A university workshop team wants one radio-controlled combat robot a year, with a spinning bar as its weapon. It will enter middleweight contests with the robot and study how weapons and frames survive real blows. Opponents are armoured machines of the same weight, so most damage is done low on their flanks. Bouts are short, on a flat indoor steel or wooden floor, among dust, metal chips and flying parts.

The robot must outlast its own blows and falls, and the crew must be able to repair it in the pits with hand tools. Event rules ask for:
- separate power cut-offs for drive and weapon, reached from outside;
- a light for each live circuit;
- a full stop when the radio signal is lost;
- a weapon that is mechanically locked until the robot is in the arena.

The team owns 24 V chargers. This is a middle-priced machine: stock motors and parts are welcome, costly specials are not.

The maker is a small sheet-metal and machine shop. Its deburring tumbler takes pieces up to 300 mm, and it has no machine that can bore a large welded frame.

| Need | Target or limit |
|---|---|
| Quantity | 1 a year |
| Mass, ready to fight | 54.4 kg at most (class rule) |
| Length, width, height, weapon pointing ahead | 1,000 x 750 x 400 mm at most |
| Supply | 24 V |
| Weapon energy at full speed | 5 kJ or more |
| Half of that energy | within 4 s of starting |
| Height of the blow, straight ahead | between 90 and 180 mm above the floor |
| Recoil at the weapon's axis, any way in its plane | 40 kN for about 3 ms; robot fights on |
| Landing | 2,700 N upward on each wheel |
| Speed | 4 m/s or more |
| Push | until its own tyres slip |
| Bout | 3 minutes on one charge |
| Weapon at rest after power-off | within 60 s |

---

**1. What the blow does to the robot**

The bar is balanced about its shaft, so a 40 kN blow at the tip returns as 40 kN at the shaft. That load sizes the nose. The 54.4 kg limit decides nearly everything else.

**2. Bar on the nose, frame tipped forward**

- A bar over the robot's middle must reach past the tyres, more than 313 mm from its axis, and it strikes too high. On the nose, a reach of 241 mm is enough.
- With an upright shaft, a bar at 131 mm above the floor has no room beneath it. The shaft and its two bearings reach 162 mm below the bar's middle.
- I therefore rest the whole frame 20° nose down. The bar's middle is 214 mm up at the shaft, and its tip drops by 241 × sin 20° = 82 mm ahead. Straight ahead, the teeth's ends pass 109 to 154 mm above the floor.

Two wheels and a polyethylene skid carry the robot. A second pair of wheels with sprockets and chains would add about 5 kg (estimate), which the class limit doesn't leave.

**3. Energy in the teeth**

The bar is 12 mm wear plate of 450 HB, 80 mm wide. A steel tooth of 1.24 kg sits on each end, where mass counts most. Teeth and tangs give about 0.13 kg m², bar and leaves 0.04. At 24 V × 206 rpm/V / 2 = 2,470 rpm, the energy is ½ × 0.17 × 259² = 5.7 kJ.

The 52 mm centre hole leaves 28 mm of plate. A lifting blow of only 5 kN at the tip would stress it to 5,000 × 241 / 672 mm³ = 1,800 MPa. Four 8 mm leaves of 7075 deepen the middle to 44 mm.

A blow at a tooth's outer end bends the tang at its dowel holes: 40 kN × 48 mm / 3,300 mm³ = 580 MPa, against a yield of roughly 1,200.

**4. Turning the bar without breaking its drive**

A motor under the bar doesn't fit: only 65 mm remain along the axis between shaft end and floor, and the motor is 170 mm long. It stands between the bulkheads instead and drives through ANSI 35 chain, 15 to 30 teeth. At 200 A the bar gets 0.0464 × 2 × 0.9 × 200 = 16.7 N m.

With a rigid drive, a hit that stops the bar in 3 ms also stops the motor's rotor. That takes about 70 N m, or 11 kN on some 22 mm² of key. So the bar turns on a bronze bush between two phenolic discs, squeezed by a disc spring. It slips at 3.8 kN × 2 faces × 0.032 m × 0.25 = 61 N m, and the chain then sees 1.3 kN. A second 30-tooth sprocket sits above the clutch and carries no chain.

**5. A shaft that forgives a welded nose**

The bearings are 90 mm apart and the bar overhangs the upper one by 46 mm. The upper bearing takes 40 × 136.5 / 90.5 = 60 kN, the lower one 20 kN. A ball bearing of 45 x 85 mm carries only about 20 kN at rest, so both are sealed spherical roller bearings. They also align themselves, which matters because the nose can't be bored after welding. Their aluminium housings are machined loose and bolted in.

The shaft is pre-hardened 42CrMo4 with a 20 mm bore. Its worst section is the lower sprocket's keyway: 20.3 kN × 57.5 mm / 4,200 mm³ = 280 MPa, against a yield of about 650, with a factor of 2.3 left for the notch.

**6. Carrying 60 kN back to the wheels**

Two tubes of 25 x 15 x 2.5 mm close on the nose at 19° a side. Fore and aft, each takes 60 / (2 cos 19°) = 32 kN, or 188 MPa on 170 mm². Sideways they would need 93 kN each, about 545 MPa against a yield of 355. So 3 mm webs form a V-shaped prow and take the sideways load. Behind the bulkhead, 8 mm diagonal braces lead the arms' thrust to the axle ribs. The frame is S355, mostly 3 mm.

**7. Wheels that spare their gearboxes**

Gear motors in line with the axle would leave 364 − 2 × 152 = 60 mm between them, and the weapon motor needs 76. They also would put landings into the gearbox shafts. I place them ahead of the front bulkhead and drive each wheel by chain.

- Each wheel runs on two 6004 bearings on a fixed 20 mm stub axle. A landing gives 2,700 × 85 / 785 mm³ = 292 MPa, against about 750 for quenched and tempered 42CrMo4; the difference covers preload and the collar's notch.
- The ratio is 7.15 in two hardened gear stages, then 2 by chain. Speed is 24 × 254 / 14.3 = 427 rpm, or 4.5 m/s on 200 mm tyres.
- At the 45 A limit a wheel gets 0.0376 × 14.3 × 0.9 × 45 = 21.8 N m. With all the weight on the tyres and a grip of 0.8, slip needs 21.3.

**8. Power, radio and safety**

Three 24 V, 3.6 Ah nickel packs lie in parallel in the rear box. Lasting draw is 70 A for the weapon and 84 A for the drive, so three minutes use 7.7 of 10.8 Ah. Each spin-up adds about 0.1 Ah.

Each circuit has its own fuse, lamp and hex-key switch at the rear bulkhead. The receiver sits behind a side cover; both covers are polycarbonate, because the metal body would block the signal. An M12 bolt through the nose locks the bar. Silicone leads stay inside the frame, and none crosses a moving joint.

**Making one robot**

- Frame plates: laser-cut, some bent, then TIG-welded. Long plates have their edges broken on the mill, most small flat ones in the tumbler.
- Housings, gear cases and motor mount: milled 6061; all that fits at a gear case's joint face is cut in one set-up.
- Shafts, hubs, rims and bushes: turned.
- Gears: hobbed 16MnCr5, case-hardened.
- Large sprockets and drive pinions: 7075; the weapon's small one is C45.
- Bought: motors, controllers, packs, chains, tyres, bearings, switches, fuses, lamps and screws.

**Assembly and service**

1. Weld the central box, then the nose on a mandrel that keeps the places of both bearing housings in line.
2. Fit the stub axles, chain guide, switches, fuses and weapon motor.
3. Fit the electronics trays, then the bench-built gearboxes, receiver and wheels.
4. Bolt in the weapon shaft with its housing; add the lower bearing block from below, then the chain and skid.
5. Bolt up and balance the bar, set it on the shaft, lock it, clamp the clutch and add the upper sprocket.
6. Fit floor, packs, lid and covers.

The gearboxes slide 9 mm and the weapon motor 10 mm to take up chain wear. Packs lift out from above once lid and clamp are off.

**Check against the brief**

| Target | Verdict |
|---|---|
| One a year | met: only simple jigs and forms are needed |
| 54.4 kg | to be tested on the scales: 54.0 kg estimated, only 0.4 kg in hand |
| 1,000 x 750 x 400 mm | met: 899 x 650 x 319 |
| 24 V | met |
| 5 kJ | to be tested: 5.7 kJ at no-load speed, and 5 kJ still needs 94% of that speed; a shortfall calls for a 16-tooth pinion |
| Half energy in 4 s | to be tested: about 1.9 s if 200 A held, but under full drive the packs sag to some 17 V, where even no-load speed barely gives half; the spin-up must be worked out at that voltage |
| Blow at 90 to 180 mm | met: 109 to 154 mm at the teeth's ends |
| 40 kN recoil | not met: the frame may take a set at the floor lugs and where the keels meet the pan, and much sooner when pinned against a wall; the arms see 188 MPa of 355 fore and aft in thrust alone, but the webs that take it sideways aren't calculated, nor are the frame's joints |
| 2,700 N landing | axle met at 292 MPa of 750; welded frame to be tested |
| 4 m/s | to be tested: 4.5 m/s at no-load speed, and 4 m/s still needs 90% of that; failing it, a larger drive pinion with a longer chain, and more than 45 A to keep the push |
| Push to slip | to be tested: 21.8 against 21.3 N m at a grip of 0.8, a margin of only 2%; if that is too little, the 45 A limit must rise, but the nose lifts at 24 N m |
| 3 minutes | to be tested: 7.7 of 10.8 Ah by calculation, but capacity at some 50 A a pack isn't shown |
| Rest in 60 s | to be tested: the bar has no brake; if it coasts longer, one must be added |
| Cut-offs, lights, lock | met |
| Stop on lost signal | provided by the failsafe in receiver and controllers; to be tested before each event |
| Dust, chips, flying parts | not shown: bearings are sealed, but chips can pass the 7 mm vent slots to the bare radio board, which needs a coating; covers to be tested |
| Repair in the pits | met for teeth, wheels and gearboxes, which come off with hand tools; pressed bearings need spare units |
| Cost | not costed: to be priced before release |

**A frame that its own bar can bend**

A hard hit may leave a slight set at the side plates' floor lugs and where the keels meet the pan, and a robot pinned against a wall yields much sooner. Before any frame plate is cut, both places must be strengthened for 40 kN, with all the weight this adds saved elsewhere, and the team must say whether a pinned robot has to stand that load too. Still to be worked out are the webs' sideways stress, the arms' bending, the load that each of these joints carries, the plate and weld that it needs, and which parts can give up the same weight. The model still has both places unstrengthened and lacks the weight savings.

Two drawbacks remain:
- Upside down, the tyres don't reach the floor; the team must say whether the robot has to drive on after a flip.
- Late in the chain's take-up, the weapon motor's front clamping screws need a ball-end key.

design.py (build123d, millimetres) builds the pieces and their assembly, and ends with product, the parts list, where each made piece names the folder of its shop programs. Part 1 of 3:

FILE: design.py
"""A two-wheeled middleweight combat robot with a spinning bar on its nose."""

import math

from build123d import *


# Stance. Frame sizes count from the middle of the wheel axis: x right, y along the top plate, z up the bulkheads.
# Sizes called level count along and above the floor.
TYRE_R, TYRE_W, TRACK = 100, 75, 550
PITCH = 20  # the frame rests nose down on its skid
SIDES = (-1, 1)
FRAME = Pos(0, 0, TYRE_R) * Rot(-PITCH, 0, 0)
SIN, COS = math.sin(math.radians(PITCH)), math.cos(math.radians(PITCH))
UP, AHEAD = Vector(0, SIN, COS), Vector(0, COS, -SIN)

# Welded frame. Cut edges that a hand meets are broken by 0.3, on the mill or in the tumbler; the breaks aren't drawn
WALL, SIDE_T, LAP_PLAY, LAP_Z = 3, 3, 0.25, 20  # bulkheads and side plates are cross-halved at LAP_Z
BOX_X, BOX_Z, BOX_BACK, BAY = 185, 68, -230, 75
INNER_X, INNER_Y = BOX_X - SIDE_T, BAY - WALL
TOP_X, TOP_Z, TOP_Y, TOP_T = 160, 203, (-78, 80), 2
TOP_BEAD, WALL_BEAD, RIPPLE = 4, 3, 5  # radii of the two weld beads that stand out; pitch of their ripples
WING_X, WING_LOW, WING_HIGH, WAIST_X, SHOULDER_X = 325, 105, 150, 200, 210
WINDOW = ((162, 128, 6), (320, 128, 7), (162, 174.5, 5))
WING_HOLES = ((318, 113), (318, 141))
SPARE_HOLES, SPARE_D = ((183, 118), (175, 92)), 5  # the lower pair stands clear of the side plates' welds
TOP_HOLES = ((-73, -42), (73, -42), (-73, 65), (73, 65), (0, -38), (0, 10), (0, 50))
GUSSET_Z, GUSSET_Y = 102, -160
FLOOR_T, FLOOR_Z, FLOOR_LEVEL = 2.5, -65, 32  # the floor's front half lies level with the ground
KNEE_Y = (TYRE_R - FLOOR_LEVEL + FLOOR_Z * COS) / SIN
PAN_T, PAN_TOP, PAN_FRONT, PAN_LIP = 2, 120, 272, 22  # level sizes of the gear motors' bay
PAN_BACK = (BAY + (PAN_TOP - TYRE_R) * SIN) / COS
PAN_VENT, PAN_VENTS_Y = (50, 7), 130  # length and width; middle of the top ones
PAN_NUTS_X, PAN_NUTS_Y = (-155, -50, 50, 155), PAN_FRONT - 13
LUG_W, LUG_L, LUG_T, LUG_EDGE = 20, 16, 8, 7
LUG_X = INNER_X - LUG_EDGE
FLOOR_LUGS_Y, FLOOR_LUG_LEVEL, COVER_LUGS_Y, LID_LUG_Y = (-205, -105, -40), 80, (-45, 45), -154
LID_T, VENT_D, VENT_PITCH, VENT_ROWS, VENT_COLUMNS, VENT_FIRST = 2.5, 5, 16, 8, 22, -96
LID_SCREWS = ((-LUG_X, LID_LUG_Y), (LUG_X, LID_LUG_Y), (0, BOX_BACK + WALL + LUG_EDGE))
LEDGE, LEDGE_X = (40, 8), 90  # length and side of the square bars under the lid's front edge
COVER_T, COVER_X, COVER_LIP, COVER_SCREW_X, COVER_SCREWS_Y = 2, 158, 136, 145, (-45, 58)  # polycarbonate, which lets the radio signal in
COVER_NUT, COVER_WASHER = (4.2, 7, 1.6), (5.3, 15, 1.2)  # an insert's shank, flange and flange's height; a wide washer's bore, outside and thickness
RIB_X, RIB_Z, RIB_WINDOW, BOSS_HOLE = 143, (-29, 46), (46, 36), 32.3  # a channel whose top flange lines up with the nose pan; inner faces
# Openings in the bulkheads as (x, z, width, height); air passes from the nose pan to the perforated lid
REAR_OPENINGS, FRONT_OPENINGS = ((92, 26, 84, 52), (40, -33, 52, 36), (118, -33, 52, 36)), ((0, -2, 80, 64), (92, 12, 50, 42))
CHAIN_WINDOW_X, CHAIN_WINDOW = 26.5, 26  # one for each strand
GUIDE, GUIDE_WINDOW, GUIDE_LEAD, GUIDE_SCREW_X, GUIDE_NOTCH = (112, 30, 20), 15, 1.5, 48, 12  # keeps both strands 5 mm clear of the steel
ARM_W, ARM_H, ARM_WALL, ARM_ANGLE, ARM_END = 15, 25, 2.5, 19, 326
ARM_TAN, ARM_COS = math.tan(math.radians(ARM_ANGLE)), math.cos(math.radians(ARM_ANGLE))
ARM_X, ARM_LOW, ARM_L = TOP_X - ARM_W / 2 / ARM_COS, TOP_Z - ARM_H, (ARM_END - BAY) / ARM_COS
# A diagonal behind each side cover ties an arm's root to the axle rib; its heel is clipped to clear the rib's weld
BRACE_X, BRACE_T, BRACE_FOOT, BRACE_CLIP = 149, 8, RIB_Z[1] + WALL, 3
BRACE = ((INNER_Y, 199), (INNER_Y, 176), (55, 168, 20), (-48, 65, 20), (-52, BRACE_FOOT), (BRACE_CLIP - INNER_Y, BRACE_FOOT), (-INNER_Y, BRACE_FOOT + BRACE_CLIP), (-INNER_Y, 60), (-67, 60, 5))
KEEL_X, KEEL_T, KEEL_TOP, KEEL_TAB = 58, 4, (325, 386), 24
KEEL_BOW, KEEL_WINDOW = ((400, 100, 20), (400, 130, 20)), ((294, 50, 8), (336, 54, 8), (336, 150, 4), (326, 150, 4), (277, 104, 8))
WEB_T, WEB_Y, WEB_HEAD, WEB_LOW = 3, 349, 26, 70  # a V-shaped prow from the keels to the nose pan's corners
PAN_FLAT = (FLOOR_LEVEL + 2 * PAN_T, PAN_TOP - 2 * PAN_T)  # the pan's front between its bends
SKID_D, SKID_Y = 50, 355  # level

# ANSI 35 chain. A run is (teeth, teeth, links on each wheel, links in each straight).
LINK, BUSH_D, SEAT_R, INNER_W, PLATE_T, PLATE_H, SPROCKET_T = 9.525, 5.08, 2.63, 4.78, 1.27, 8.6, 4.3
TAPER_T, TAPER_H = 1.2, 4.6  # both sides of each tooth lead the chain on
WHEEL_RUN, WEAPON_RUN = (54, 27, 32, 10, 14), (30, 15, 16, 8, 35)


def tip_diameter(teeth):
    return round(LINK * (0.6 + 1 / math.tan(math.pi / teeth)) - 0.2, 1)


def toothed_rim(teeth, top):
    """The corners (diameter, z) of a sprocket's tapered rim, upward."""
    tip, low = tip_diameter(teeth), top - SPROCKET_T
    return (tip - 2 * TAPER_H, low), (tip, low + TAPER_T), (tip, top - TAPER_T), (tip - 2 * TAPER_H, top)


# Wheel: stations along the axle from the tyre's middle, outward
BEAD_D, BEAD_W, TREAD_BLOCKS, TREAD_DEPTH, GROOVE_W, GROOVES = 101.6, 50, 50, 6, 3.5, (-27, -12.5, 12.5, 27)
CHAIN_X, AXLE_D, SPIGOT_D, WHEEL_PCD, RIM_WEB = 217, 20, 52, 72, 5
B6004, B6003, B6001, B6000 = (20, 42, 12), (17, 35, 10), (12, 28, 8), (10, 26, 8)  # bore, outside, width
HUB_SEAT, AXLE_SEAT, END_FLOAT = B6004[1] - 0.02, AXLE_D - 0.02, 0.2  # N7 and g6; one seat of each pair is deeper, so that no bearing is pinched
BEAD_FIT = 2.6  # the tyre's bead is stretched onto the rim
BOSS_IN, BOSS_SEAT, BOSS_OUT, COLLAR_OUT, HUB_IN, HUB_OUT = -137, BOX_X - TRACK / 2, -85, -81, -64, 17
SPROCKET_FACE = CHAIN_X - TRACK / 2 + SPROCKET_T / 2
HUB_FLANGE, WHEEL_PLATE_T, WHEEL_PLATE_D = 6, 5, 150  # beyond that diameter the sprocket's plate is thinned for the chain
AXLE_BOSS = ((AXLE_D, BOSS_IN, 0.5), (32, BOSS_IN, 1), (32, BOSS_SEAT), (40, BOSS_SEAT), (40, BOSS_OUT, 1), (AXLE_D, BOSS_OUT, 0.5))
AXLE = ((0, -163), (16, -163, 1.5), (16, -139), (13, -139), (13, -135), (AXLE_SEAT, -135, 0.5), (AXLE_SEAT, BOSS_OUT), (25, BOSS_OUT), (25, COLLAR_OUT),
        (AXLE_SEAT, COLLAR_OUT), (AXLE_SEAT, 15, 0.5), (13, 15), (13, 19), (16, 19), (16, 42, 1.5), (0, 42))
AXLE_SOCKET, AXLE_PILOT, AXLE_WASHER = (8, 9), (8.2, 12), (17, 25.4, 3.4)  # a hex key holds the axle while either nut is turned
AXLE_SPACER = ((20.2, COLLAR_OUT, 0.3), (25, COLLAR_OUT, 0.3), (25, HUB_IN, 0.3), (20.2, HUB_IN, 0.3))
BEARING_SPACER = ((20.2, HUB_IN + 12, 0.3), (25, HUB_IN + 12, 0.3), (25, HUB_OUT - 12, 0.3), (20.2, HUB_OUT - 12, 0.3))
HUB = ((HUB_SEAT, HUB_IN, 0.5), (51.95, HUB_IN, 0.5), (51.95, SPROCKET_FACE), (88, SPROCKET_FACE, 0.5), (88, SPROCKET_FACE + HUB_FLANGE), (50, SPROCKET_FACE + HUB_FLANGE),
       (50, -17), (88, -17), (88, -RIM_WEB, 0.5), (51.95, -RIM_WEB), (51.95, HUB_OUT, 0.5), (HUB_SEAT, HUB_OUT, 0.5), (HUB_SEAT, HUB_OUT - 12 - END_FLOAT),
       (36, HUB_OUT - 12 - END_FLOAT), (36, HUB_IN + 12), (HUB_SEAT, HUB_IN + 12))
RIM = ((SPIGOT_D, 0, 0.5), (BEAD_D, 0, 1), (BEAD_D, BEAD_W / 2), (116, BEAD_W / 2, 1), (116, BEAD_W / 2 + 4, 1), (95, BEAD_W / 2 + 4, 1.5), (95, RIM_WEB, 1), (SPIGOT_D, RIM_WEB, 0.5))  # 4 inch bead seat

# Gearbox, 63/24 x 49/18 = 7.15: stations from the joint of case and lid, outward
FAST, SLOW, BACKLASH = (1, 24, 63), (1.25, 18, 49), 0.08  # module, pinion, wheel
LAY_AT = SLOW[0] * (SLOW[1] + SLOW[2]) / 2
MOTOR_AT = LAY_AT + FAST[0] * (FAST[1] + FAST[2]) / 2
GEAR_LEVEL, CASE_H, CAVITY_H, GEAR_LID_T, CASE_W, CASE_BACK, CASE_FRONT = 75, 39, 27, 11, 76, -38, 112
CASE_X = INNER_X - CASE_H
CASE_OUTLINE = ((CASE_BACK, -CASE_W / 2, 9), (CASE_FRONT, -CASE_W / 2, 22), (CASE_FRONT, CASE_W / 2, 22), (CASE_BACK, CASE_W / 2, 9))
CAVITY = ((0, 67), (LAY_AT, 67), (MOTOR_AT, 40))  # place, diameter
CASE_SCREWS, CASE_DOWELS, CASE_MOUNTS = ((-29, -29), (-29, 29), (78, -30), (78, 30)), ((21, -32), (21, 32)), ((-16, -24), (-16, 24), (56, -24), (56, 24))
CASE_HEADS, LID_HEADS, DOWEL_DEPTH, DOWEL_SEAT, NIPPLE_AT = 7, 5.5, 10, 3.97, (21, -18)  # 30 g of EP 0 grease; anaerobic sealant on the joint and the screws
TENSION_SLOT, TENSION_BACK = 10, 1  # a new chain leaves 9 mm to take up
SEAT_PLAY, JOURNAL_FIT = 0.01, 0.01  # outer rings slide into H7 seats; inner rings are pressed onto k5 journals
FAST_FACE, SLOW_FACE, PINION_SEAT = (1.5, 11.5), (13.5, 25.5), 44
PINION_FACE = CHAIN_X - CASE_X + SPROCKET_T / 2
TAIL_JOURNAL, OUTPUT_JOURNAL, LAY_JOURNAL = (size[0] + JOURNAL_FIT for size in (B6001, B6003, B6000))
FAST_SEAT, SLOW_SEAT, PINION_SHAFT = 14.03, 18.04, 14.96
OUTPUT_SHAFT = ((0, -8), (TAIL_JOURNAL, -8, 0.5), (TAIL_JOURNAL, 0), (16, 0, 0.5), (16, 12.5), (SLOW_SEAT, 12.5, 0.5), (SLOW_SEAT, SLOW_FACE[1]), (22, SLOW_FACE[1]), (22, CAVITY_H),
                (OUTPUT_JOURNAL, CAVITY_H), (OUTPUT_JOURNAL, 38), (16.9, 40), (16.9, PINION_SEAT, 0.2), (PINION_SHAFT, PINION_SEAT), (PINION_SHAFT, 77, 0.5), (0, 77))
LAYSHAFT = ((0, -8), (LAY_JOURNAL, -8, 0.5), (LAY_JOURNAL, 0), (FAST_SEAT, 0, 0.3), (FAST_SEAT, FAST_FACE[1]), (25, FAST_FACE[1]), (25, 26), (14, 26), (14, CAVITY_H),
            (LAY_JOURNAL, CAVITY_H), (LAY_JOURNAL, 35, 0.5), (0, 35))
FAST_WHEEL = ((14, FAST_FACE[0], 0.5), (65, FAST_FACE[0]), (65, FAST_FACE[1]), (14, FAST_FACE[1], 0.5))
SLOW_WHEEL = ((18, SLOW_FACE[0], 0.5), (63.75, SLOW_FACE[0]), (63.75, SLOW_FACE[1]), (18, SLOW_FACE[1], 0.5))
MOTOR_SHAFT, MOTOR_D, MOTOR_PCD, MOTOR_PILOT = 12.7, 76.2, 50.8, 25.4  # 3 inch motor, 1/2 inch shaft
MOTOR_PINION = ((12.72, 1, 0.3), (26, 1), (26, 12), (21, 12), (21, 21, 0.5), (12.72, 21, 0.3))
DRIVE_PINION = ((15, PINION_SEAT, 0.5), (27, PINION_SEAT, 1), (27, PINION_FACE - SPROCKET_T), *toothed_rim(WHEEL_RUN[1], PINION_FACE), (15, PINION_FACE, 0.5))
DRIVE_MOTOR, WEAPON_MOTOR = (102, 33), (170, 40)  # length of body, of shaft
# Parallel keys to DIN 6885, the motors' to ANSI B17.1: width, length, depth in the shaft, shaft diameter, middle station
FAST_KEY, SLOW_KEY, PINION_KEY = (5, 10, 3, 14, 6), (6, 12, 3.5, 18, 19.2), (5, 28, 3, 15, 60.5)
MOTOR_KEY, LOWER_KEY, UPPER_KEY = (3.175, 19, 1.8, MOTOR_SHAFT, 22), (10, 28, 5, 38, -88), (6, 12, 3.5, 22, 56)
PINION_SET_Z, MOTOR_SET_Z = 65, 16.5
PINION_HOLES, WHEEL_HOLES = (54, 14, 6), (40, 13, 6)  # pitch circle, diameter, count; a hex key reaches the gearbox's rear screws through the pinion's

NOSE_Y, BAR_Z, SHAFT_D = 360, 252, 45
BAR_R, BAR_W, BAR_T, BAR_ROUND, LEAF_T, LONG_LEAF, SHORT_LEAF, BAR_BOLTS = 241, 80, 12, 3, 8, 152, 120, (93, 137)
BAR_WINDOW_X, BAR_WINDOW, LEAF_WINDOW = 60, (36, 40), (36, 50)  # in the bar and the long leaves, under the short ones
STACK = BAR_T / 2 + 2 * LEAF_T
TOOTH_L, TOOTH_H, TOOTH_FLAT, TOOTH_LAND = 70, 48, 44, 2
TOOTH_X = BAR_R - TOOTH_L
TOOTH_SECTION = ((-TOOTH_FLAT / 2, -TOOTH_H / 2), (TOOTH_FLAT / 2, -TOOTH_H / 2), (BAR_W / 2, -TOOTH_LAND / 2), (BAR_W / 2, TOOTH_LAND / 2),
                 (TOOTH_FLAT / 2, TOOTH_H / 2), (-TOOTH_FLAT / 2, TOOTH_H / 2), (-BAR_W / 2, TOOTH_LAND / 2), (-BAR_W / 2, -TOOTH_LAND / 2))
# The screws' heads pass through a tooth's lower cheek and clamp the tang to its upper one, whatever the plate's thickness. Two reamed dowels in double shear take pull and blow
TANG_L, TANG_W, TANG_GAP, POCKET, POCKET_R = 42, 54, 0.5, (65, 13, 43), 5.2
POCKET_Z = (BAR_T - POCKET[1]) / 2
TOOTH_SCREWS, TOOTH_PINS, TOOTH_PIN, TOOTH_PIN_SEAT = ((11, 0), (32, 0)), ((22, -15), (22, 15)), (12, 40), 11.98
TOOTH_HEADS, TOOTH_TAPPED, TOOTH_DRILLED, TOOTH_REAMED = 17, 44.4, 46.7, 43  # for M10 cap screws; depths from the underside
DISC_D, DISC_BORE, DISC_T, BUSH_OD, PRESS_T, SPRING_H = 76, 47, 2, 52, 8, 3.6  # slip clutch: 3.8 kN on two faces, about 60 N m
PRESS_Z = STACK + DISC_T
PLATE_TOP = PRESS_Z + PRESS_T
COLLAR_Z, UPPER_Z, UPPER_TOP, UPPER_SEAT, PIN_Z, PIN_SEAT = PLATE_TOP + SPRING_H, 48, 63, 21.96, 27.5, 4.97
# Two sealed spherical roller bearings, 90 mm apart, locate the shaft against each other; they align themselves in the welded nose
UPPER_BEARING, LOWER_BEARING, UPPER_RING, LOWER_RING = (SHAFT_D, 85, 28), (30, 62, 25), -32, -124  # the stations of their upper faces
SEAT_FIT, LIP_T, LIP_W = 0.02, 3, 3.5  # m6 journals and P7 seats
UPPER_JOURNAL, HUB_JOURNAL, LOWER_JOURNAL, SLIDING_SEAT = SHAFT_D + SEAT_FIT, LOWER_KEY[3] + SEAT_FIT, LOWER_BEARING[0] + SEAT_FIT, SHAFT_D - 0.03
LOWER_Z, CHAIN_Z, LOWER_HUB, LOCK_Z = -72, -84, -103, LOWER_RING - LOWER_BEARING[2]
SHAFT_END, SHAFT_BORE, SHAFT_FILLET = LOCK_Z - 13, (20, 182), 0.8
WEAPON_SHAFT = ((0, SHAFT_END), (30, SHAFT_END, 1.2), (30, LOCK_Z - 2), (27.8, LOCK_Z - 2), (27.8, LOCK_Z + 1), (LOWER_JOURNAL, LOCK_Z + 1, 0.4), (LOWER_JOURNAL, LOWER_RING),
                (HUB_JOURNAL, LOWER_RING, 1), (HUB_JOURNAL, LOWER_Z), (UPPER_JOURNAL, LOWER_Z, 1), (UPPER_JOURNAL, UPPER_RING), (53, UPPER_RING), (53, UPPER_RING + 2),
                (DISC_D, UPPER_RING + 2, 1), (DISC_D, -PRESS_Z, 0.5), (SLIDING_SEAT, -PRESS_Z), (SLIDING_SEAT, PLATE_TOP - 0.5, 0.5), (27.8, PLATE_TOP - 0.5), (27.8, PLATE_TOP + 2.5),
                (30, PLATE_TOP + 2.5), (30, UPPER_Z, 1.2), (UPPER_SEAT, UPPER_Z), (UPPER_SEAT, UPPER_TOP + 1, 0.5), (0, UPPER_TOP + 1))
SHAFT_ROOTS = [WEAPON_SHAFT[k] for k in (6, 8, 10, 12, 15, 21)]
# The blue housing is bolted to the nose boss, a plate that is wedged between the arms' ends; the lower bearing's block is bolted between the keels
HOUSING_D, HOUSING_X, HOUSING_EAR, HOUSING_T, HOUSING_FOOT = 98, 72, 12, 10, TOP_Z - BAR_Z
HOUSING_SCREWS, HOUSING_LOW = [(s * HOUSING_X, 0) for s in SIDES], UPPER_RING - UPPER_BEARING[2] - LIP_T
NOSE_T, NOSE_BORE, NOSE_BACK, NOSE_X, NOSE_TIP = 10, HOUSING_D + 0.1, -61, 88, ((52, 34, 10), (24, 63, 12))
LOCK_AT, LOCK_HOLE, LOCK_L, LOCK_EAR = (-92, 22), 13, 50, ((-98, 40, 10), (-109, 12, 12))  # the weapon's lock: an M12 bolt through the boss's ear into two leaves
FOOT_OUTLINE, FOOT_SCREWS = ((16, -38, 10), (KEEL_X, -4, 2), (KEEL_X, 38, 2)), (6, 26)  # the lower bearing's block
FOOT_TOP, FOOT_SCREW_Z, SIDE_TAPPED, SIDE_DRILLED = LOWER_RING + LIP_T, -135, 18, 20
BUSH_END = STACK - 1.5  # seated in all five layers; short of the stack, so that it never takes the clutch's pressure
LEAF_SEAT, HUB_BORE = BUSH_OD + 0.08, SHAFT_D + 0.1
BAR_BUSH = ((HUB_BORE, -BUSH_END, 0.5), (BUSH_OD + 0.06, -BUSH_END, 0.5), (BUSH_OD + 0.06, BUSH_END, 0.5), (HUB_BORE, BUSH_END, 0.5))
PRESSURE_PLATE = ((HUB_BORE, PRESS_Z, 0.5), (DISC_D, PRESS_Z, 0.5), (DISC_D, PLATE_TOP, 0.5), (HUB_BORE, PLATE_TOP, 0.5))
COLLAR = ((30, COLLAR_Z - 1.5), (35.8, COLLAR_Z - 1.5, 0.3), (35.8, COLLAR_Z), (70, COLLAR_Z, 1), (70, UPPER_Z - 1, 1), (30, UPPER_Z - 1))
SPANNER_HOLE, COLLAR_SET_Z, UPPER_SET_Z, LOWER_SET_Z = (6, 8), 41.3, 53.5, -95
UPPER_SPROCKET = ((UPPER_KEY[3], UPPER_Z, 1), (65, UPPER_Z, 1), (65, UPPER_TOP - SPROCKET_T), *toothed_rim(WEAPON_RUN[0], UPPER_TOP), (UPPER_KEY[3], UPPER_TOP, 0.5))
LOWER_SPROCKET = ((LOWER_KEY[3], LOWER_HUB, 0.5), (52, LOWER_HUB, 0.5), (52, CHAIN_Z - SPROCKET_T / 2), *toothed_rim(WEAPON_RUN[0], CHAIN_Z + SPROCKET_T / 2),
                  (52, CHAIN_Z + SPROCKET_T / 2), (52, LOWER_Z, 0.5), (LOWER_KEY[3], LOWER_Z, 1))
# Weapon motor: stations from its face. Its mount slides between two slotted rails, pushed by a jack screw; the clamping screws face the side covers
MOTOR_Z, MOUNT_T, MOUNT_SIZE, MOUNT_POCKET, MOUNT_PITCH, JACK_Z, JACK_L = 140, 16, (100, 72), (64, 6), 48, 6, 35
RAIL_T, RAIL_H, MOUNT_SLOT, MOUNT_AHEAD = 4, 26, 12, 2  # a new chain leaves 10 mm to take up
RAIL_X, RAIL_Z = MOUNT_SIZE[0] / 2, MOTOR_Z + MOUNT_T / 2
WEAPON_PINION_FACE, WEAPON_SET_Z = BAR_Z + CHAIN_Z - MOTOR_Z + SPROCKET_T / 2, 20
WEAPON_PINION = ((12.72, 12, 0.3), (32.7, 12, 1), (32.7, WEAPON_PINION_FACE - SPROCKET_T), *toothed_rim(WEAPON_RUN[1], WEAPON_PINION_FACE), (12.72, WEAPON_PINION_FACE, 0.3))
SKID = ((10.5, 0), (SKID_D, 0, 6), (SKID_D, 2 * KEEL_X, 6), (10.5, 2 * KEEL_X))

# Electrics on the rear bulkhead, as (x, z)
SWITCH_Z, SWITCH_HOLES, LAMP_X, LAMP_MOUTH = (139, 90), 33, -33, -3.5
LAMPS = ((147, 17, 32), (101, 15, 25))  # height, width, length
FUSE_X, FUSE_Z = 50, (118, 78)
FUSE_HOLES, BLADE_FUSES = [(0, s * (FUSE_Z[0] - FUSE_Z[1]) / 2) for s in SIDES], (0, 68)
BUS_Z, BUS, BUS_SPIGOT, BUS_PORTS, BUS_HOLES = (48, 16), (56, 24, 30), (30, 10), (-9, 0, 9), ((-21, 0), (21, 0))  # covered blocks for plus and minus
BUS_BAR, BUS_BAR_Z, BUS_ENTRY_X, BUS_ENTRIES_Z = (48, 6, 18), 9, 20, (12, 23)  # the brass bar inside, and where leads enter
# Trays on the front bulkhead and what they carry
TRAY_X, TRAY_Z, TRAY_SIZE, TRAY_T, BOBBIN_L, BOBBIN_GRID = 92, 57, (92, 142), 2, 15, (74, 124)
TRAY_Y = INNER_Y - BOBBIN_L - TRAY_T
CONTROLLER_AT, CONTROLLER_HOLES, SIGNAL_SOCKET, GROMMET_Z, GROMMET_D = 36, 50, (32, 15, 12), -27, 17
BOARD_SIZE, BOARD_T, BOARD_GRID, BOARD_AT, STANDOFF_L, RECEIVER_AT = (56, 42), 1.6, (48, 34), 22, 8, (40, 31)  # the receiver lies along the tray's outer edge, close behind a side cover
BOARD_PLUGS = {"supply": (0, -15), "receiver": (0, 15), "green": (-22, 5), "blue": (-22, -5)}
# Packs in the rear box
PACK, PACK_SOCKET, PACK_LOOP, PAD, PAD_GAP = (106, 132, 52), -42, 42, (318, 40, 15), 10  # the clamp and the blocks squeeze the foam by a third; the walls' pads only touch
PACK_Y, PACK_Z = (BOX_BACK + WALL - BAY) / 2, FLOOR_Z + PAD_GAP
CHANNEL, BLOCK = (50, 20, 2), (10, 50, PACK[2] + 2 * PAD_GAP)
BLOCK_X, BLOCK_HOLES, BLOCK_TAPPED, BLOCK_DRILLED = 1.5 * PACK[0] + PAD_GAP + BLOCK[0] / 2, (-17, 17), 11, 13
CLAMP_L, CLAMP_SCREWS = 2 * BLOCK_X + BLOCK[0], [(s * BLOCK_X, y) for s in SIDES for y in BLOCK_HOLES]
# Tie-down strap: the way of one half from its hook round the weapon's axis, as (x, y, z) and the direction of its width
STRAP_W, STRAP_T = 25, 1.6
EYE_STATION, EYE_Z, EYE_AT, EYE_W, EYE_T, EYE_SEAT, EYE_LIP = 133, 185.5, 52, 24, 4, -6, (1.5, 8)  # a horn with a lip at its tip
HOOK_T, HOOK_W, HOOK_GAP, HOOK_CLAW, HOOK_HEAD, HOOK_BAR, SEAM_END = 2.5, 10, 9, 14, 24, (31, 36), 50
STRAP_WAY = (((-33, -90, 205), (3, -1, 0)), ((-19, -68, 226), (5, -1, -3)), ((0, -54, 247), (1, 0, -1)), ((41, -46, 278), (3, 0, -4)), ((61, -25, 287), (9, 0, -4)),
             ((64, -4, 276.5), (1, 0, 0)), ((64, 6, 275), (1, 0, 0)), ((64, 22, 275), (1, 0, 0)), ((64, 35, 275), (1, 0, 0)), ((64, 41.5, 274.5), (1, 0, 0)), ((64, 45, 267), (1, 0, 0)),
             ((65, 46, 246), (1, 0, 0)), ((58, 49, 226), (8, 0, -5)), ((33, 51, 217), (1, 0, -6)))

# Standard fasteners by thread: head or body diameter and height
CAP = {3: (5.5, 3), 4: (7, 4), 5: (8.5, 5), 6: (10, 6), 8: (13, 8), 10: (16, 10)}
BUTTON = {3: (5.7, 1.65), 4: (7.6, 2.2), 5: (9.5, 2.75), 6: (10.5, 3.3), 10: (17.5, 5.5)}
LOCK_NUT = {8: (13, 6.8, 9.2), 10: (16, 8.4, 11.4), 16: (24, 14.8, 19.6)}
CLINCH = {5: (6.4, 8.7, 2), 6: (8.7, 11, 4)}
CLEAR = {3: 3.4, 4: 4.5, 5: 5.5, 6: 6.6, 8: 9, 10: 10.5}
STAND, HANG = (Align.CENTER, Align.CENTER, Align.MIN), (Align.CENTER, Align.CENTER, Align.MAX)


# ---------------------------------------------------------------- geometry

def lean(y, z):
    """Frame (y, z) of a level place."""
    return y * COS - (z - TYRE_R) * SIN, y * SIN + (z - TYRE_R) * COS


def level(y, z):
    """Level (y, z) of a place in the frame."""
    return y * COS + z * SIN, TYRE_R - y * SIN + z * COS


def polar(r, degrees):
    return r * math.cos(math.radians(degrees)), r * math.sin(math.radians(degrees))


def circle_of(pcd, start, count=4):
    return [polar(pcd / 2, start + 360 / count * k) for k in range(count)]


def hole_ring(holes):
    """Places for (pitch circle, diameter, count), with none on +x where the keyway is."""
    return circle_of(holes[0], 180 / holes[2], holes[2])


def grid_of(size):
    return [(a * size[0] / 2, b * size[1] / 2) for a in SIDES for b in SIDES]


def mirrored(points):
    """The points, then their mirror images about x = 0 in reverse."""
    return [*points, *((-x, *rest) for x, *rest in reversed(points))]


def at(origin, way, x=None):
    return Location(Plane(origin, x_dir=x, z_dir=way))


def outline(corners):
    """A face through corners (x, y), or (x, y, radius) where they are rounded."""
    with BuildSketch(mode=Mode.PRIVATE) as face:
        Polygon(*[c[:2] for c in corners], align=None)
        for x, y, *radius in corners:
            if radius:
                fillet(face.vertices().sort_by_distance((x, y, 0))[0], radius[0])
    return face.sketch


def folded(line, t):
    """The section of a sheet t thick that lies to the right of a line, bent at an inner radius of t."""
    ways = [(Vector(b) - Vector(a)).normalized() for a, b in zip(line, line[1:])]
    near, far = [], []
    for point, u, v in zip(line, [ways[0], *ways], [*ways, ways[-1]]):
        turn = u.cross(v).Z
        radii = ((), ()) if abs(turn) < 1e-6 else ((t,), (2 * t,)) if turn > 0 else ((2 * t,), (t,))
        other = Vector(point) + Vector(u.Y + v.Y, -u.X - v.X) * (t / (1 + u.dot(v)))
        near.append((*point, *radii[0]))
        far.append((other.X, other.Y, *radii[1]))
    return outline(near + far[::-1])


def half_section(profile):
    """(radius, z) round a turned piece whose corners are (diameter, z), or (diameter, z, chamfer)."""
    points, out = [Vector(c[0] / 2, c[1]) for c in profile], []
    for k, corner in enumerate(profile):
        if len(corner) > 2:
            out += [points[k] + (points[j % len(points)] - points[k]).normalized() * corner[2] for j in (k - 1, k + 1)]
        else:
            out.append(points[k])
    return [(p.X, p.Y) for p in out]


def lathe_face(profile):
    return Plane.XZ * outline(half_section(profile))


def ring(inner, outer, z0, z1):
    return (inner, z0), (outer, z0), (outer, z1), (inner, z1)


def pitch_radius(teeth):
    return LINK / 2 / math.sin(math.pi / teeth)


def chain_pins(run):
    """The centre distance of a run, and its pins in order; the large wheel stands at the origin."""
    big, small, on_big, on_small, free = run
    first = [Vector(polar(pitch_radius(big), 180 + (k - on_big / 2) * 360 / big)) for k in range(on_big + 1)]
    second = [Vector(polar(pitch_radius(small), (k - on_small / 2) * 360 / small)) for k in range(on_small + 1)]
    centres = first[-1].X - second[0].X + math.sqrt((free * LINK) ** 2 - (first[-1].Y - second[0].Y) ** 2)
    second = [p + Vector(centres, 0) for p in second]
    straight = lambda a, b: [a + (b - a) * (k / free) for k in range(1, free)]
    return centres, first + straight(first[-1], second[0]) + second + straight(second[-1], first[0])


def sprocket_face(teeth):
    """ISO 606 teeth for the ANSI 35 chain, midway between the least and the greatest gap, with a seat on +x."""
    step, tip, seat = 360 / teeth, tip_diameter(teeth) / 2, Vector(pitch_radius(teeth), 0)
    seating, flank = 130 - 90 / teeth, BUSH_D * (0.06 * (teeth + 2) + 0.004 * (teeth ** 2 + 180))
    foot, centre = (seat + Vector(polar(r, 180 - seating / 2)) for r in (SEAT_R, SEAT_R + flank))
    apart = math.acos((tip ** 2 + centre.length ** 2 - flank ** 2) / (2 * tip * centre.length))
    top = Vector(polar(tip, math.degrees(math.atan2(centre.Y, centre.X) - apart)))
    middle = centre + ((foot + top) / 2 - centre).normalized() * flank
    flip = lambda p: Vector(p.X, -p.Y)
    edges = [Edge.make_three_point_arc(flip(top), flip(middle), flip(foot)), Edge.make_three_point_arc(flip(foot), (seat.X - SEAT_R, 0), foot),
             Edge.make_three_point_arc(foot, middle, top), Edge.make_three_point_arc(top, polar(tip, step / 2), flip(top).rotate(Axis.Z, step))]
    return Face(Wire([edge.rotate(Axis.Z, k * step) for k in range(teeth) for edge in edges]))


def gear_face(module, teeth):
    """20 degree involute teeth with round roots, a tooth on +x."""
    step, pitch = 360 / teeth, module * teeth / 2
    base, tip, root = pitch * math.cos(math.radians(20)), pitch + module, pitch - 1.25 * module
    involute = lambda r: math.tan(math.acos(min(base / r, 1))) - math.acos(min(base / r, 1))
    half = lambda r: math.degrees((math.pi * module / 2 - BACKLASH / 2) / (2 * pitch) + involute(pitch) - involute(r))
    radii = (root + 0.3 * module, pitch - 0.2 * module, tip)
    edges = [Edge.make_three_point_arc(*[polar(r, -half(r)) for r in radii]), Edge.make_three_point_arc(polar(tip, -half(tip)), (tip, 0), polar(tip, half(tip))),
             Edge.make_three_point_arc(*[polar(r, half(r)) for r in reversed(radii)]),
             Edge.make_three_point_arc(polar(radii[0], half(radii[0])), polar(root, step / 2), polar(radii[0], step - half(radii[0])))]
    return Face(Wire([edge.rotate(Axis.Z, k * step) for k in range(teeth) for edge in edges]))


def tooth_gaps(face, z):
    """What is cut from a blank to leave that toothed face, at height z."""
    return Pos(0, 0, z) * (Face(Wire.make_circle(face.bounding_box().max.X + 10)) - face)


def key_height(key):
    """Square up to 8 wide; the 10 wide key is 8 high."""
    return min(key[0], 8)


def keyway_depth(key):
    """From the axis to the floor of the hub's keyway."""
    return key[3] / 2 - key[2] + key_height(key) + 0.2


def hub_keyway(key):
    return outline(((0, -key[0] / 2), (keyway_depth(key), -key[0] / 2), (keyway_depth(key), key[0] / 2), (0, key[0] / 2)))


def key_seat(key):
    """The floor of a shaft's keyway, facing +x."""
    width, length, depth, shaft, middle = key
    with BuildSketch(Plane((shaft / 2 - depth, 0, middle), x_dir=(0, 0, 1), z_dir=(1, 0, 0)), mode=Mode.PRIVATE) as seat:
        SlotOverall(length, width)
    return seat.sketch


def radial(r, z):
    """A place on +y that looks outward: for a set screw or pin."""
    return at((0, r, z), (0, 1, 0))


WHEEL_CENTRES, WEAPON_CENTRES = chain_pins(WHEEL_RUN)[0], chain_pins(WEAPON_RUN)[0]
CHAIN_DROP = math.degrees(math.asin((TYRE_R - GEAR_LEVEL) / WHEEL_CENTRES))
GEAR_Y, MOTOR_Y = polar(WHEEL_CENTRES, CHAIN_DROP)[0], NOSE_Y - WEAPON_CENTRES
MOTOR_SCREWS = circle_of(MOTOR_PCD, 45)
FLOOR_LINE = ((BOX_BACK + WALL + 0.5, FLOOR_Z), (KNEE_Y, FLOOR_Z), lean(PAN_FRONT - 2, FLOOR_LEVEL))
PAN_LINE = ((PAN_BACK, PAN_TOP), (PAN_FRONT, PAN_TOP), (PAN_FRONT, FLOOR_LEVEL), (PAN_FRONT - PAN_LIP, FLOOR_LEVEL))
RIB_LINE = ((RIB_Z[0], INNER_X - RIB_X), (RIB_Z[0], 0), (RIB_Z[1], 0), (RIB_Z[1], INNER_X - RIB_X))
WEB_FOOT = lean(PAN_FRONT, PAN_FLAT[1])
WEB_WAY = Vector(INNER_X - KEEL_X - KEEL_T, WEB_FOOT[0] - WEB_Y)
EYES = [Pos(s * ARM_X, BAY, EYE_Z) * Rot(0, 0, 90 + s * ARM_ANGLE) * Pos(EYE_STATION, 0) for s in SIDES]
HOOKS = [Pos(0, -NOSE_Y) * eye * Pos(0, s * EYE_AT) for eye, s in zip(EYES, SIDES)]
COVER_LINE = ((COVER_LIP, TOP_Z), (COVER_X, TOP_Z), (COVER_X, BOX_Z + COVER_T), (BOX_X, BOX_Z + COVER_T))


# ---------------------------------------------------------------- frame

def bulkhead_face(bottom, waist, openings):
    """What both bulkheads share: wings, windows, and slots for the side plates."""
    slot = ((INNER_X - LAP_PLAY, bottom), (INNER_X - LAP_PLAY, LAP_Z), (BOX_X + LAP_PLAY, LAP_Z), (BOX_X + LAP_PLAY, bottom))
    with BuildSketch(mode=Mode.PRIVATE) as face:
        add(outline(mirrored((*slot, (WAIST_X, bottom, 5), *waist, (WING_X, WING_LOW, 3), (WING_X, WING_HIGH, 3), (TOP_X, TOP_Z)))))
        for s in SIDES:
            add(outline([(s * x, z, r) for x, z, r in WINDOW]), mode=Mode.SUBTRACT)
        for x, z, *size in openings:
            with Locations(*{(-x, z), (x, z)}):
                RectangleRounded(*size, 12, mode=Mode.SUBTRACT)
        with Locations(*mirrored(WING_HOLES)):
            Circle(SPARE_D / 2, mode=Mode.SUBTRACT)
    return face.sketch


def make_rear_bulkhead():
    with BuildPart() as plate:
        with BuildSketch():
            add(bulkhead_face(FLOOR_Z, ((WAIST_X, 62, 4), (SHOULDER_X, 68, 8), (SHOULDER_X, WING_LOW, 20)), REAR_OPENINGS))
            with Locations(*[(0, z) for z in BUS_Z]):
                RectangleRounded(BUS_SPIGOT[0] + 0.5, BUS_SPIGOT[1] + 0.5, 2, mode=Mode.SUBTRACT)
        extrude(amount=WALL)
        with Locations(*mirrored(SPARE_HOLES)):
            Hole(SPARE_D / 2)
        with Locations(*[(x, z) for z in SWITCH_Z for x in (-SWITCH_HOLES / 2, 0, SWITCH_HOLES / 2)], *[(LAMP_X, lamp[0]) for lamp in LAMPS]):
            Hole(CLEAR[6] / 2)
        with Locations(*[(s * FUSE_X, z) for s in SIDES for z in FUSE_Z], *[(x, z) for x, _ in BUS_HOLES for z in BUS_Z]):
            Hole(CLEAR[4] / 2)
    return plate.part


def make_front_bulkhead():
    with BuildPart() as plate:
        with BuildSketch():
            add(bulkhead_face(FLOOR_Z + (BAY - KNEE_Y) * SIN / COS, ((WAIST_X, WING_LOW, 3),), FRONT_OPENINGS))
            with Locations(*[(s * CHAIN_WINDOW_X, BAR_Z + CHAIN_Z) for s in SIDES]):
                RectangleRounded(CHAIN_WINDOW, CHAIN_WINDOW, 4, mode=Mode.SUBTRACT)
        extrude(amount=WALL)
        with Locations(*[(s * GUIDE_SCREW_X, BAR_Z + CHAIN_Z) for s in SIDES]):
            Hole(CLINCH[5][0] / 2)
        with Locations((0, MOTOR_Z + JACK_Z)):
            Hole(CLINCH[6][0] / 2)
        with Locations(*[(s * TRAY_X + x, TRAY_Z + z) for s in SIDES for x, z in grid_of(BOBBIN_GRID)]):
            Hole(CLEAR[4] / 2)
        with Locations((-TRAY_X, GROMMET_Z), (TRAY_X, GROMMET_Z)):
            Hole(GROMMET_D / 2)
    return plate.part


def make_side_plate():
    """Along x the frame's y, along y its z."""
    rear, front = ((y - LAP_PLAY, y + WALL + LAP_PLAY) for y in (-BAY, INNER_Y))
    slots_y = GEAR_Y + TENSION_SLOT / 2 - TENSION_BACK
    with BuildPart() as plate:
        with BuildSketch():
            add(outline(((BOX_BACK + WALL, FLOOR_Z), (KNEE_Y, FLOOR_Z, 20), (*lean(PAN_FRONT, FLOOR_LEVEL), 4), (*lean(PAN_FRONT, PAN_TOP), 4), (front[1], lean(PAN_BACK, PAN_TOP)[1]),
                         (front[1], LAP_Z), (front[0], LAP_Z), (front[0], BOX_Z), (rear[1], BOX_Z), (rear[1], LAP_Z), (rear[0], LAP_Z), (rear[0], GUSSET_Z),
                         (-BAY - 14, GUSSET_Z, 8), (GUSSET_Y, BOX_Z), (BOX_BACK + WALL, BOX_Z))))
            Circle(BOSS_HOLE / 2, mode=Mode.SUBTRACT)
            with Locations(lean(slots_y, GEAR_LEVEL)):  # the gearbox slides in slots to tension the chain
                SlotCenterToCenter(TENSION_SLOT, 22, rotation=PITCH, mode=Mode.SUBTRACT)
            with Locations(*[lean(slots_y + y, GEAR_LEVEL + z) for y, z in CASE_MOUNTS]):
                SlotCenterToCenter(TENSION_SLOT, CLEAR[6], rotation=PITCH, mode=Mode.SUBTRACT)
        extrude(amount=SIDE_T)
    return plate.part


def make_rear_wall():
    with BuildPart() as plate:
        with BuildSketch():
            RectangleRounded(2 * BOX_X, 2 * BOX_Z, 2)
        extrude(amount=WALL)
    return plate.part


def make_top_plate():
    with BuildPart() as plate:
        with BuildSketch():
            add(outline(mirrored(((TOP_X, TOP_Y[0], 2), (TOP_X, TOP_Y[1], 2)))))
        extrude(amount=TOP_T)
        with Locations(*TOP_HOLES, *[(s * COVER_SCREW_X, y) for s in SIDES for y in COVER_SCREWS_Y]):
            Hole(CLEAR[3] / 2)
    return plate.part


def make_bead(length, r, top):
    """A rippled weld bead along x that lies on the plane z = 0, and ends at y = top."""
    count = round(length / RIPPLE)
    ends = [length * (k / count - 0.5) for k in range(count + 1)]
    with BuildPart() as bead:
        with BuildSketch():
            with BuildLine():
                for a, b in zip(ends, ends[1:]):
                    ThreePointArc((a, 0.85 * r), ((a + b) / 2, r), (b, 0.85 * r))
                Polyline((ends[0], 0.85 * r), (ends[0], 0), (ends[-1], 0), (ends[-1], 0.85 * r))
            make_face()
        revolve(axis=Axis.X, revolution_arc=180)
        if top < r:
            split(bisect_by=Plane((0, top, 0), z_dir=(0, -1, 0)))
    return bead.part


def lid_vents():
    """Staggered rows that keep clear of the screws."""
    vents = [((k - (count - 1) / 2) * VENT_PITCH, VENT_FIRST - row * VENT_PITCH) for row in range(VENT_ROWS) for count in [VENT_COLUMNS - row % 2] for k in range(count)]
    return [vent for vent in vents if min(math.dist(vent, screw) for screw in LID_SCREWS) > 13]


def make_lid():
    with BuildPart() as lid:
        with BuildSketch():
            add(outline(mirrored(((INNER_X - 0.5, BOX_BACK + WALL + 0.5, 2), (INNER_X - 0.5, -BAY - 0.5, 2)))))
            with Locations(*lid_vents()):
                Circle(VENT_D / 2, mode=Mode.SUBTRACT)
            with Locations(*LID_SCREWS):
                Circle(CLEAR[5] / 2, mode=Mode.SUBTRACT)
        extrude(amount=LID_T)
    return lid.part


def make_floor():
    with BuildPart() as floor:
        extrude(Plane.YZ * folded(FLOOR_LINE, FLOOR_T), BOX_X, both=True)
        with Locations(*FLOOR_SEATS, *PAN_SEATS, MIDDLE_SEAT):
            Hole(CLEAR[6] / 2, 2 * FLOOR_T)
        with Locations(*[(x, PACK_Y + y, FLOOR_Z) for x, y in CLAMP_SCREWS]):
            Hole(CLEAR[5] / 2)
    return floor.part


def make_nose_pan():
    with BuildPart() as pan:
        extrude(Plane.YZ * folded(PAN_LINE, PAN_T), INNER_X, both=True)
        with Locations(*[(x, PAN_NUTS_Y, FLOOR_LEVEL + PAN_T) for x in PAN_NUTS_X]):
            Hole(CLINCH[5][0] / 2, PAN_T)
        with BuildSketch(Plane.XZ.offset(-PAN_FRONT)):  # air comes in between the motors' tails, behind the skid
            with Locations((0, GEAR_LEVEL)):
                with GridLocations(VENT_PITCH, 1, 4, 1):
                    SlotOverall(*PAN_VENT, rotation=90)
                with GridLocations(2 * KEEL_X + KEEL_T, 1, 2, 1):
                    Rectangle(KEEL_T + 2 * LAP_PLAY, KEEL_TAB + 2 * LAP_PLAY)
        extrude(amount=PAN_T, mode=Mode.SUBTRACT)
        with BuildSketch(Plane.XY.offset(PAN_TOP)):  # the top vents lie behind the motors, so that chips fall clear of them
            with Locations((0, PAN_VENTS_Y)):
                with GridLocations(VENT_PITCH, 1, 6, 1):
                    SlotOverall(*PAN_VENT, rotation=90)
        extrude(amount=-PAN_T, mode=Mode.SUBTRACT)
    return pan.part


def make_side_cover():
    with BuildPart() as cover:
        extrude(Plane.YZ * folded(COVER_LINE, COVER_T), INNER_Y - 0.5, both=True)
        with Locations(*[(s * y, COVER_SCREW_X, TOP_Z) for s in SIDES for y in COVER_SCREWS_Y]):
            Hole(COVER_NUT[0] / 2, COVER_T)
        with Locations(*[(y, LUG_X, BOX_Z + COVER_T) for y in COVER_LUGS_Y]):
            Hole(6 / 2, COVER_T)
        with BuildSketch(Plane.XZ.offset(-COVER_X)):  # air for the controllers' fans
            with Locations((0, 135)):
                with GridLocations(16, 1, 7, 1):
                    SlotOverall(80, 7, rotation=90)
        extrude(amount=COVER_T, mode=Mode.SUBTRACT)
    return cover.part


def make_lug():
    with BuildPart() as lug:
        with Locations((LUG_L / 2 - LUG_EDGE, 0)):
            Box(LUG_L, LUG_W, LUG_T, align=HANG)
        Hole(5 / 2)
    return lug.part


def make_lid_ledge():
    with BuildPart() as ledge:
        Box(LEDGE[0], LEDGE[1], LEDGE[1], align=HANG)
    return ledge.part


def make_axle_rib():
    """Forms a box with the side plate, which carries the axle boss at both ends"""
    with BuildPart() as rib:
        extrude(Plane.YZ * folded(RIB_LINE, WALL), INNER_Y, both=True)
        Hole(BOSS_HOLE / 2)
        with Locations(*[(s * RIB_WINDOW[0], sum(RIB_Z) / 2) for s in SIDES]):
            Hole(RIB_WINDOW[1] / 2)
    return rib.part


def make_brace():
    """Takes a hit's fore-and-aft recoil across the bay between the bulkheads; along x the frame's y, along y its z"""
    with BuildPart() as brace:
        with BuildSketch():
            add(outline(BRACE))
        extrude(amount=BRACE_T / 2, both=True)
    return brace.part


def make_motor_rail():
    with BuildPart() as rail:
        with BuildSketch():
            Rectangle(2 * INNER_Y, RAIL_H)
            with Locations(*[(MOTOR_Y + s * MOUNT_PITCH / 2 + MOUNT_AHEAD - MOUNT_SLOT / 2, 0) for s in SIDES]):
                SlotCenterToCenter(MOUNT_SLOT, CLEAR[8], mode=Mode.SUBTRACT)
        extrude(amount=RAIL_T)
    return rail.part


def guide_face():
    with BuildSketch(mode=Mode.PRIVATE) as face:
        RectangleRounded(*GUIDE[:2], 4)
        with GridLocations(2 * CHAIN_WINDOW_X, 1, 2, 1):
            RectangleRounded(GUIDE_WINDOW, GUIDE_WINDOW, 3.5, mode=Mode.SUBTRACT)
        with Locations((0, MOTOR_Z + JACK_Z - BAR_Z - CHAIN_Z)):  # room for the jack screw's spanner
            Circle(GUIDE_NOTCH, mode=Mode.SUBTRACT)
    return face.sketch


def make_chain_guide():
    with BuildPart() as guide:
        extrude(guide_face(), GUIDE[2], dir=(0, 0, 1))
        chamfer([edge for face in guide.faces().filter_by(Plane.XY) for wire in face.inner_wires() for edge in wire.edges()], GUIDE_LEAD)
        with GridLocations(2 * GUIDE_SCREW_X, 1, 2, 1):
            Hole(CLEAR[5] / 2)
    return guide.part


def make_nose_arm():
    with BuildPart() as arm:
        with BuildSketch(Plane.YZ.offset(-ARM_W)):
            RectangleRounded(ARM_W, ARM_H, ARM_WALL)
            Rectangle(ARM_W - 2 * ARM_WALL, ARM_H - 2 * ARM_WALL, mode=Mode.SUBTRACT)
        extrude(amount=ARM_L + ARM_W)
        split(bisect_by=Plane((0, 0, 0), z_dir=(*polar(1, -ARM_ANGLE), 0)))
    return arm.part


def make_keel():
    """Carries the nose boss, the lower bearing and the skid, and is tabbed into the nose pan; drawn level"""
    levelled = lambda corners: [(*level(y, z), *r) for y, z, *r in corners]
    low, high, under = GEAR_LEVEL - KEEL_TAB / 2, GEAR_LEVEL + KEEL_TAB / 2, TOP_Z - NOSE_T
    with BuildPart() as keel:
        with BuildSketch():
            add(outline(((PAN_FRONT, PAN_FLAT[0]), (SKID_Y + 12, 6, 20), *levelled((*KEEL_BOW, (KEEL_TOP[1], under), (KEEL_TOP[0], under), (KEEL_TOP[0], ARM_LOW - 1))), (PAN_FRONT, PAN_FLAT[1]),
                         (PAN_FRONT, high), (PAN_FRONT - PAN_T, high), (PAN_FRONT - PAN_T, low), (PAN_FRONT, low))))
            add(outline(levelled(KEEL_WINDOW)), mode=Mode.SUBTRACT)
        extrude(amount=KEEL_T)
        with Locations((SKID_Y, SKID_D / 2)):
            Hole(CLEAR[10] / 2)
        with Locations(*[level(NOSE_Y + y, BAR_Z + FOOT_SCREW_Z) for y in FOOT_SCREWS]):
            Hole(CLEAR[8] / 2)
    return keel.part

def make_nose_web():
    """Takes a hit's sideways recoil from the nose boss to the pan's corner, and shields a drive motor; along x from the keel, along y the frame's z"""
    toe_y, toe_z = lean(PAN_FRONT, PAN_FLAT[0])
    with BuildPart() as web:
        with BuildSketch():
            add(outline(((0, WEB_LOW), (WEB_WAY.length * (toe_y - WEB_Y) / WEB_WAY.Y, toe_z), (WEB_WAY.length, WEB_FOOT[1]), (WEB_HEAD, TOP_Z - NOSE_T), (0, TOP_Z - NOSE_T))))
        extrude(amount=WEB_T / 2, both=True)
    return web.part


def make_strap_eye():
    """Stands on an arm's inner face, clear above the chain; the hook lies in its rear edge"""
    seat_end = EYE_AT + HOOK_W / 2
    tip = seat_end + EYE_LIP[1]
    with BuildPart() as eye:
        with BuildSketch():
            add(outline(((EYE_W / 2, ARM_W / 2), (EYE_W / 2, tip, 6), (EYE_SEAT - EYE_LIP[0], tip, 1), (EYE_SEAT, seat_end), (EYE_SEAT, seat_end - HOOK_W - 1), (-EYE_W / 2, ARM_W / 2))))
        extrude(amount=EYE_T / 2, both=True)
    return eye.part


def make_nose_boss():
    """Its wedge and shoulders seat the arms' ends."""
    end, across = Vector(ARM_X - (ARM_END - BAY) * ARM_TAN, ARM_END - NOSE_Y), Vector(polar(ARM_W / 2, ARM_ANGLE))
    corner = end - across
    side = ((corner.X + (corner.Y - NOSE_BACK) * ARM_TAN, NOSE_BACK), (corner.X, corner.Y), (NOSE_X, corner.Y + (NOSE_X - corner.X) * ARM_TAN, 3))
    with BuildPart() as boss:
        with BuildSketch():
            add(outline((*side, (NOSE_X, HOUSING_EAR, 8), *mirrored(NOSE_TIP), *LOCK_EAR, *mirrored(side)[len(side):])))
        extrude(amount=NOSE_T)
        Hole(NOSE_BORE / 2)
        with Locations(*HOUSING_SCREWS):
            Hole(10 / 2)
        with Locations(LOCK_AT):
            Hole(12 / 2)
    return boss.part


def make_turned(profile):
    """A piece that is all lathe work."""
    with BuildPart() as piece:
        revolve(lathe_face(profile), Axis.Z)
    return piece.part


def make_axle_boss():
    return make_turned(AXLE_BOSS)


def make_skid():
    return make_turned(SKID)


# ---------------------------------------------------------------- wheels

def make_axle():
    with BuildPart() as axle:
        revolve(lathe_face(AXLE), Axis.Z)
        with Locations((0, 0, AXLE[-1][1])):
            Hole(AXLE_PILOT[0] / 2, AXLE_PILOT[1])
        extrude(hexagon(AXLE_SOCKET[0], AXLE[-1][1]), -AXLE_SOCKET[1], mode=Mode.SUBTRACT)
    return axle.part


def make_axle_spacer():
    return make_turned(AXLE_SPACER)


def make_bearing_spacer():
    return make_turned(BEARING_SPACER)


def make_hub():
    with BuildPart() as hub:
        revolve(lathe_face(HUB), Axis.Z)
        with Locations(*[(x, y, SPROCKET_FACE + HUB_FLANGE) for x, y in circle_of(WHEEL_PCD, 0)]):
            Hole(8.4 / 2, HUB_FLANGE)
        with Locations(*[(x, y, -RIM_WEB) for x, y in circle_of(WHEEL_PCD, 45)]):
            Hole(8 / 2, 12)
    return hub.part


def make_rim():
    with BuildPart() as rim:
        revolve(lathe_face(RIM), Axis.Z)
        with Locations(*circle_of(WHEEL_PCD, 45)):
            Hole(8.4 / 2)
    return rim.part


def make_wheel_sprocket():
    with BuildPart() as sprocket:
        revolve(lathe_face(((SPIGOT_D, 0), *toothed_rim(WHEEL_RUN[0], SPROCKET_T), (WHEEL_PLATE_D, SPROCKET_T), (WHEEL_PLATE_D, WHEEL_PLATE_T), (SPIGOT_D, WHEEL_PLATE_T))), Axis.Z)
        extrude(tooth_gaps(sprocket_face(WHEEL_RUN[0]), 0), SPROCKET_T, dir=(0, 0, 1), mode=Mode.SUBTRACT)
        with Locations(*circle_of(WHEEL_PCD, 0)):
            Hole(8.4 / 2)
        with Locations(*circle_of(116, 45)):
            Hole(20 / 2)
    return sprocket.part


def make_tyre():
    half = TYRE_W / 2
    wall = (((BEAD_D - BEAD_FIT) / 2, BEAD_W / 2 + 0.5), (59, BEAD_W / 2 + 0.5), (66, half, 12), (TYRE_R - 4.5, half, 9))
    with BuildPart() as tyre:
        with BuildSketch(Plane.XZ):
            add(outline((*[(r, -z, *rest) for r, z, *rest in wall], (TYRE_R, -10, 60), (TYRE_R, 10, 60), *reversed(wall))))
            with Locations(*[(TYRE_R, z) for z in GROOVES]):
                Rectangle(2 * TREAD_DEPTH, GROOVE_W, mode=Mode.SUBTRACT)
        revolve(axis=Axis.Z)
        with BuildSketch(Plane.YZ.offset(TYRE_R - TREAD_DEPTH - 0.5), mode=Mode.PRIVATE) as groove:  # a crescent between centre blocks, running out over the shoulders
            with BuildLine():
                for y in (-1.4, 1.4):
                    ThreePointArc((y - 1, GROOVES[1]), (y + 2, 0), (y - 1, GROOVES[2]))
                for s in SIDES:
                    Polyline((-2.4, s * GROOVES[2]), (-0.9, s * (half + 2)), (1.9, s * (half + 2)), (0.4, s * GROOVES[2]))
            make_face()
        cutter = extrude(groove.sketch, 2 * TREAD_DEPTH, dir=(1, 0, 0), mode=Mode.PRIVATE)
        with PolarLocations(0, TREAD_BLOCKS):
            add(cutter, mode=Mode.SUBTRACT)
    return tyre.part


def make_chain(run):
    pins = chain_pins(run)[1]
    links = [Pos((a + b) / 2) * Rot(0, 0, math.degrees(math.atan2((b - a).Y, (b - a).X))) for a, b in zip(pins, pins[1:] + pins[:1])]
    with BuildPart(mode=Mode.PRIVATE) as plate:
        with BuildSketch():
            Rectangle(LINK, 6.2)
            with GridLocations(LINK, 1, 2, 1):
                Circle(PLATE_H / 2)
        extrude(amount=PLATE_T / 2, both=True)
    with BuildPart(mode=Mode.PRIVATE) as pin:
        Cylinder(BUSH_D / 2, INNER_W)
        Cylinder(3.58 / 2, 11.6)
    with BuildPart() as chain:
        add([link * Pos(0, 0, s * (INNER_W / 2 + (0.5 + k % 2) * PLATE_T + k % 2 * 0.1)) * plate.part for k, link in enumerate(links) for s in SIDES] + [Pos(p) * pin.part for p in pins])
    return chain.part


# ---------------------------------------------------------------- gearbox

def make_gear_case():
    with BuildPart() as case:
        extrude(outline(CASE_OUTLINE), CASE_H)
        for x, d in CAVITY:
            with Locations((x, 0)):
                Cylinder(d / 2, CAVITY_H, align=STAND, mode=Mode.SUBTRACT)
        for x, (_, d, width), relief in ((0, B6003, 2), (LAY_AT, B6000, 0.6)):
            with Locations(at((x, 0, CAVITY_H), (0, 0, -1))):
                CounterBoreHole(d / 2 - 3, (d + SEAT_PLAY) / 2, width, width + relief)
        with Locations(*[(x, y, CASE_H) for x, y in CASE_SCREWS]):
            CounterBoreHole(CLEAR[5] / 2, 10 / 2, CASE_HEADS)
        with Locations(*[(x, y, CASE_H) for x, y in CASE_MOUNTS]):
            Hole(6 / 2, CASE_H - CAVITY_H)
        with Locations(*[at((x, y, 0), (0, 0, -1)) for x, y in CASE_DOWELS]):
            CounterBoreHole(3.8 / 2, 4.02 / 2, DOWEL_DEPTH - 1, DOWEL_DEPTH)
    return case.part


def make_gear_lid():
    with BuildPart() as lid:
        extrude(outline(CASE_OUTLINE), -GEAR_LID_T)
        for x, (_, d, width) in ((0, B6001), (LAY_AT, B6000)):
            with Locations((x, 0)):
                CounterBoreHole(d / 2 - 3, (d + SEAT_PLAY) / 2, width + END_FLOAT, width + 0.8)
        with Locations((MOTOR_AT, 0)):
            Hole((MOTOR_PILOT + 0.04) / 2)
            with Locations(*MOTOR_SCREWS):
                CounterBoreHole(CLEAR[5] / 2, 10 / 2, LID_HEADS)
        with Locations(*CASE_SCREWS):
            Hole(5 / 2)
        with Locations(*CASE_DOWELS):
            Hole(DOWEL_SEAT / 2)
        with Locations(NIPPLE_AT):
            Hole(6 / 2)
    return lid.part


def make_output_shaft():
    with BuildPart() as shaft:
        revolve(lathe_face(OUTPUT_SHAFT), Axis.Z)
        for key in (SLOW_KEY, PINION_KEY):
            extrude(key_seat(key), key[0], mode=Mode.SUBTRACT)
    return shaft.part


def make_layshaft():
    with BuildPart() as shaft:
        revolve(lathe_face(LAYSHAFT), Axis.Z)
        extrude(tooth_gaps(gear_face(*SLOW[:2]), FAST_FACE[1]), CAVITY_H, dir=(0, 0, 1), mode=Mode.SUBTRACT)
        extrude(key_seat(FAST_KEY), FAST_KEY[0], mode=Mode.SUBTRACT)
    return shaft.part


def make_toothed(profile, teeth, key, set_screw=None, holes=None):
    """A turned blank with its teeth, a keyway, a set screw's hole as (thread, z), and a ring of lightening holes."""
    low, high = min(c[1] for c in profile), max(c[1] for c in profile)
    with BuildPart() as wheel:
        revolve(lathe_face(profile), Axis.Z)
        extrude(tooth_gaps(teeth, low), high - low, dir=(0, 0, 1), mode=Mode.SUBTRACT)
        extrude(Pos(0, 0, low) * hub_keyway(key), high - low, mode=Mode.SUBTRACT)
        if set_screw:
            with Locations(radial(0, set_screw[1])):
                Cylinder(set_screw[0] / 2, 50, align=STAND, mode=Mode.SUBTRACT)
        if holes:
            with Locations(*[(x, y, high) for x, y in hole_ring(holes)]):
                Hole(holes[1] / 2)
    return wheel.part


def make_fast_wheel():
    return make_toothed(FAST_WHEEL, gear_face(FAST[0], FAST[2]), FAST_KEY, holes=WHEEL_HOLES)


def make_slow_wheel():
    return make_toothed(SLOW_WHEEL, gear_face(SLOW[0], SLOW[2]), SLOW_KEY, holes=WHEEL_HOLES)


def make_motor_pinion():
    return make_toothed(MOTOR_PINION, gear_face(*FAST[:2]), MOTOR_KEY, (4, MOTOR_SET_Z))


def make_drive_pinion():
    return make_toothed(DRIVE_PINION, sprocket_face(WHEEL_RUN[1]), PINION_KEY, (5, PINION_SET_Z), PINION_HOLES)
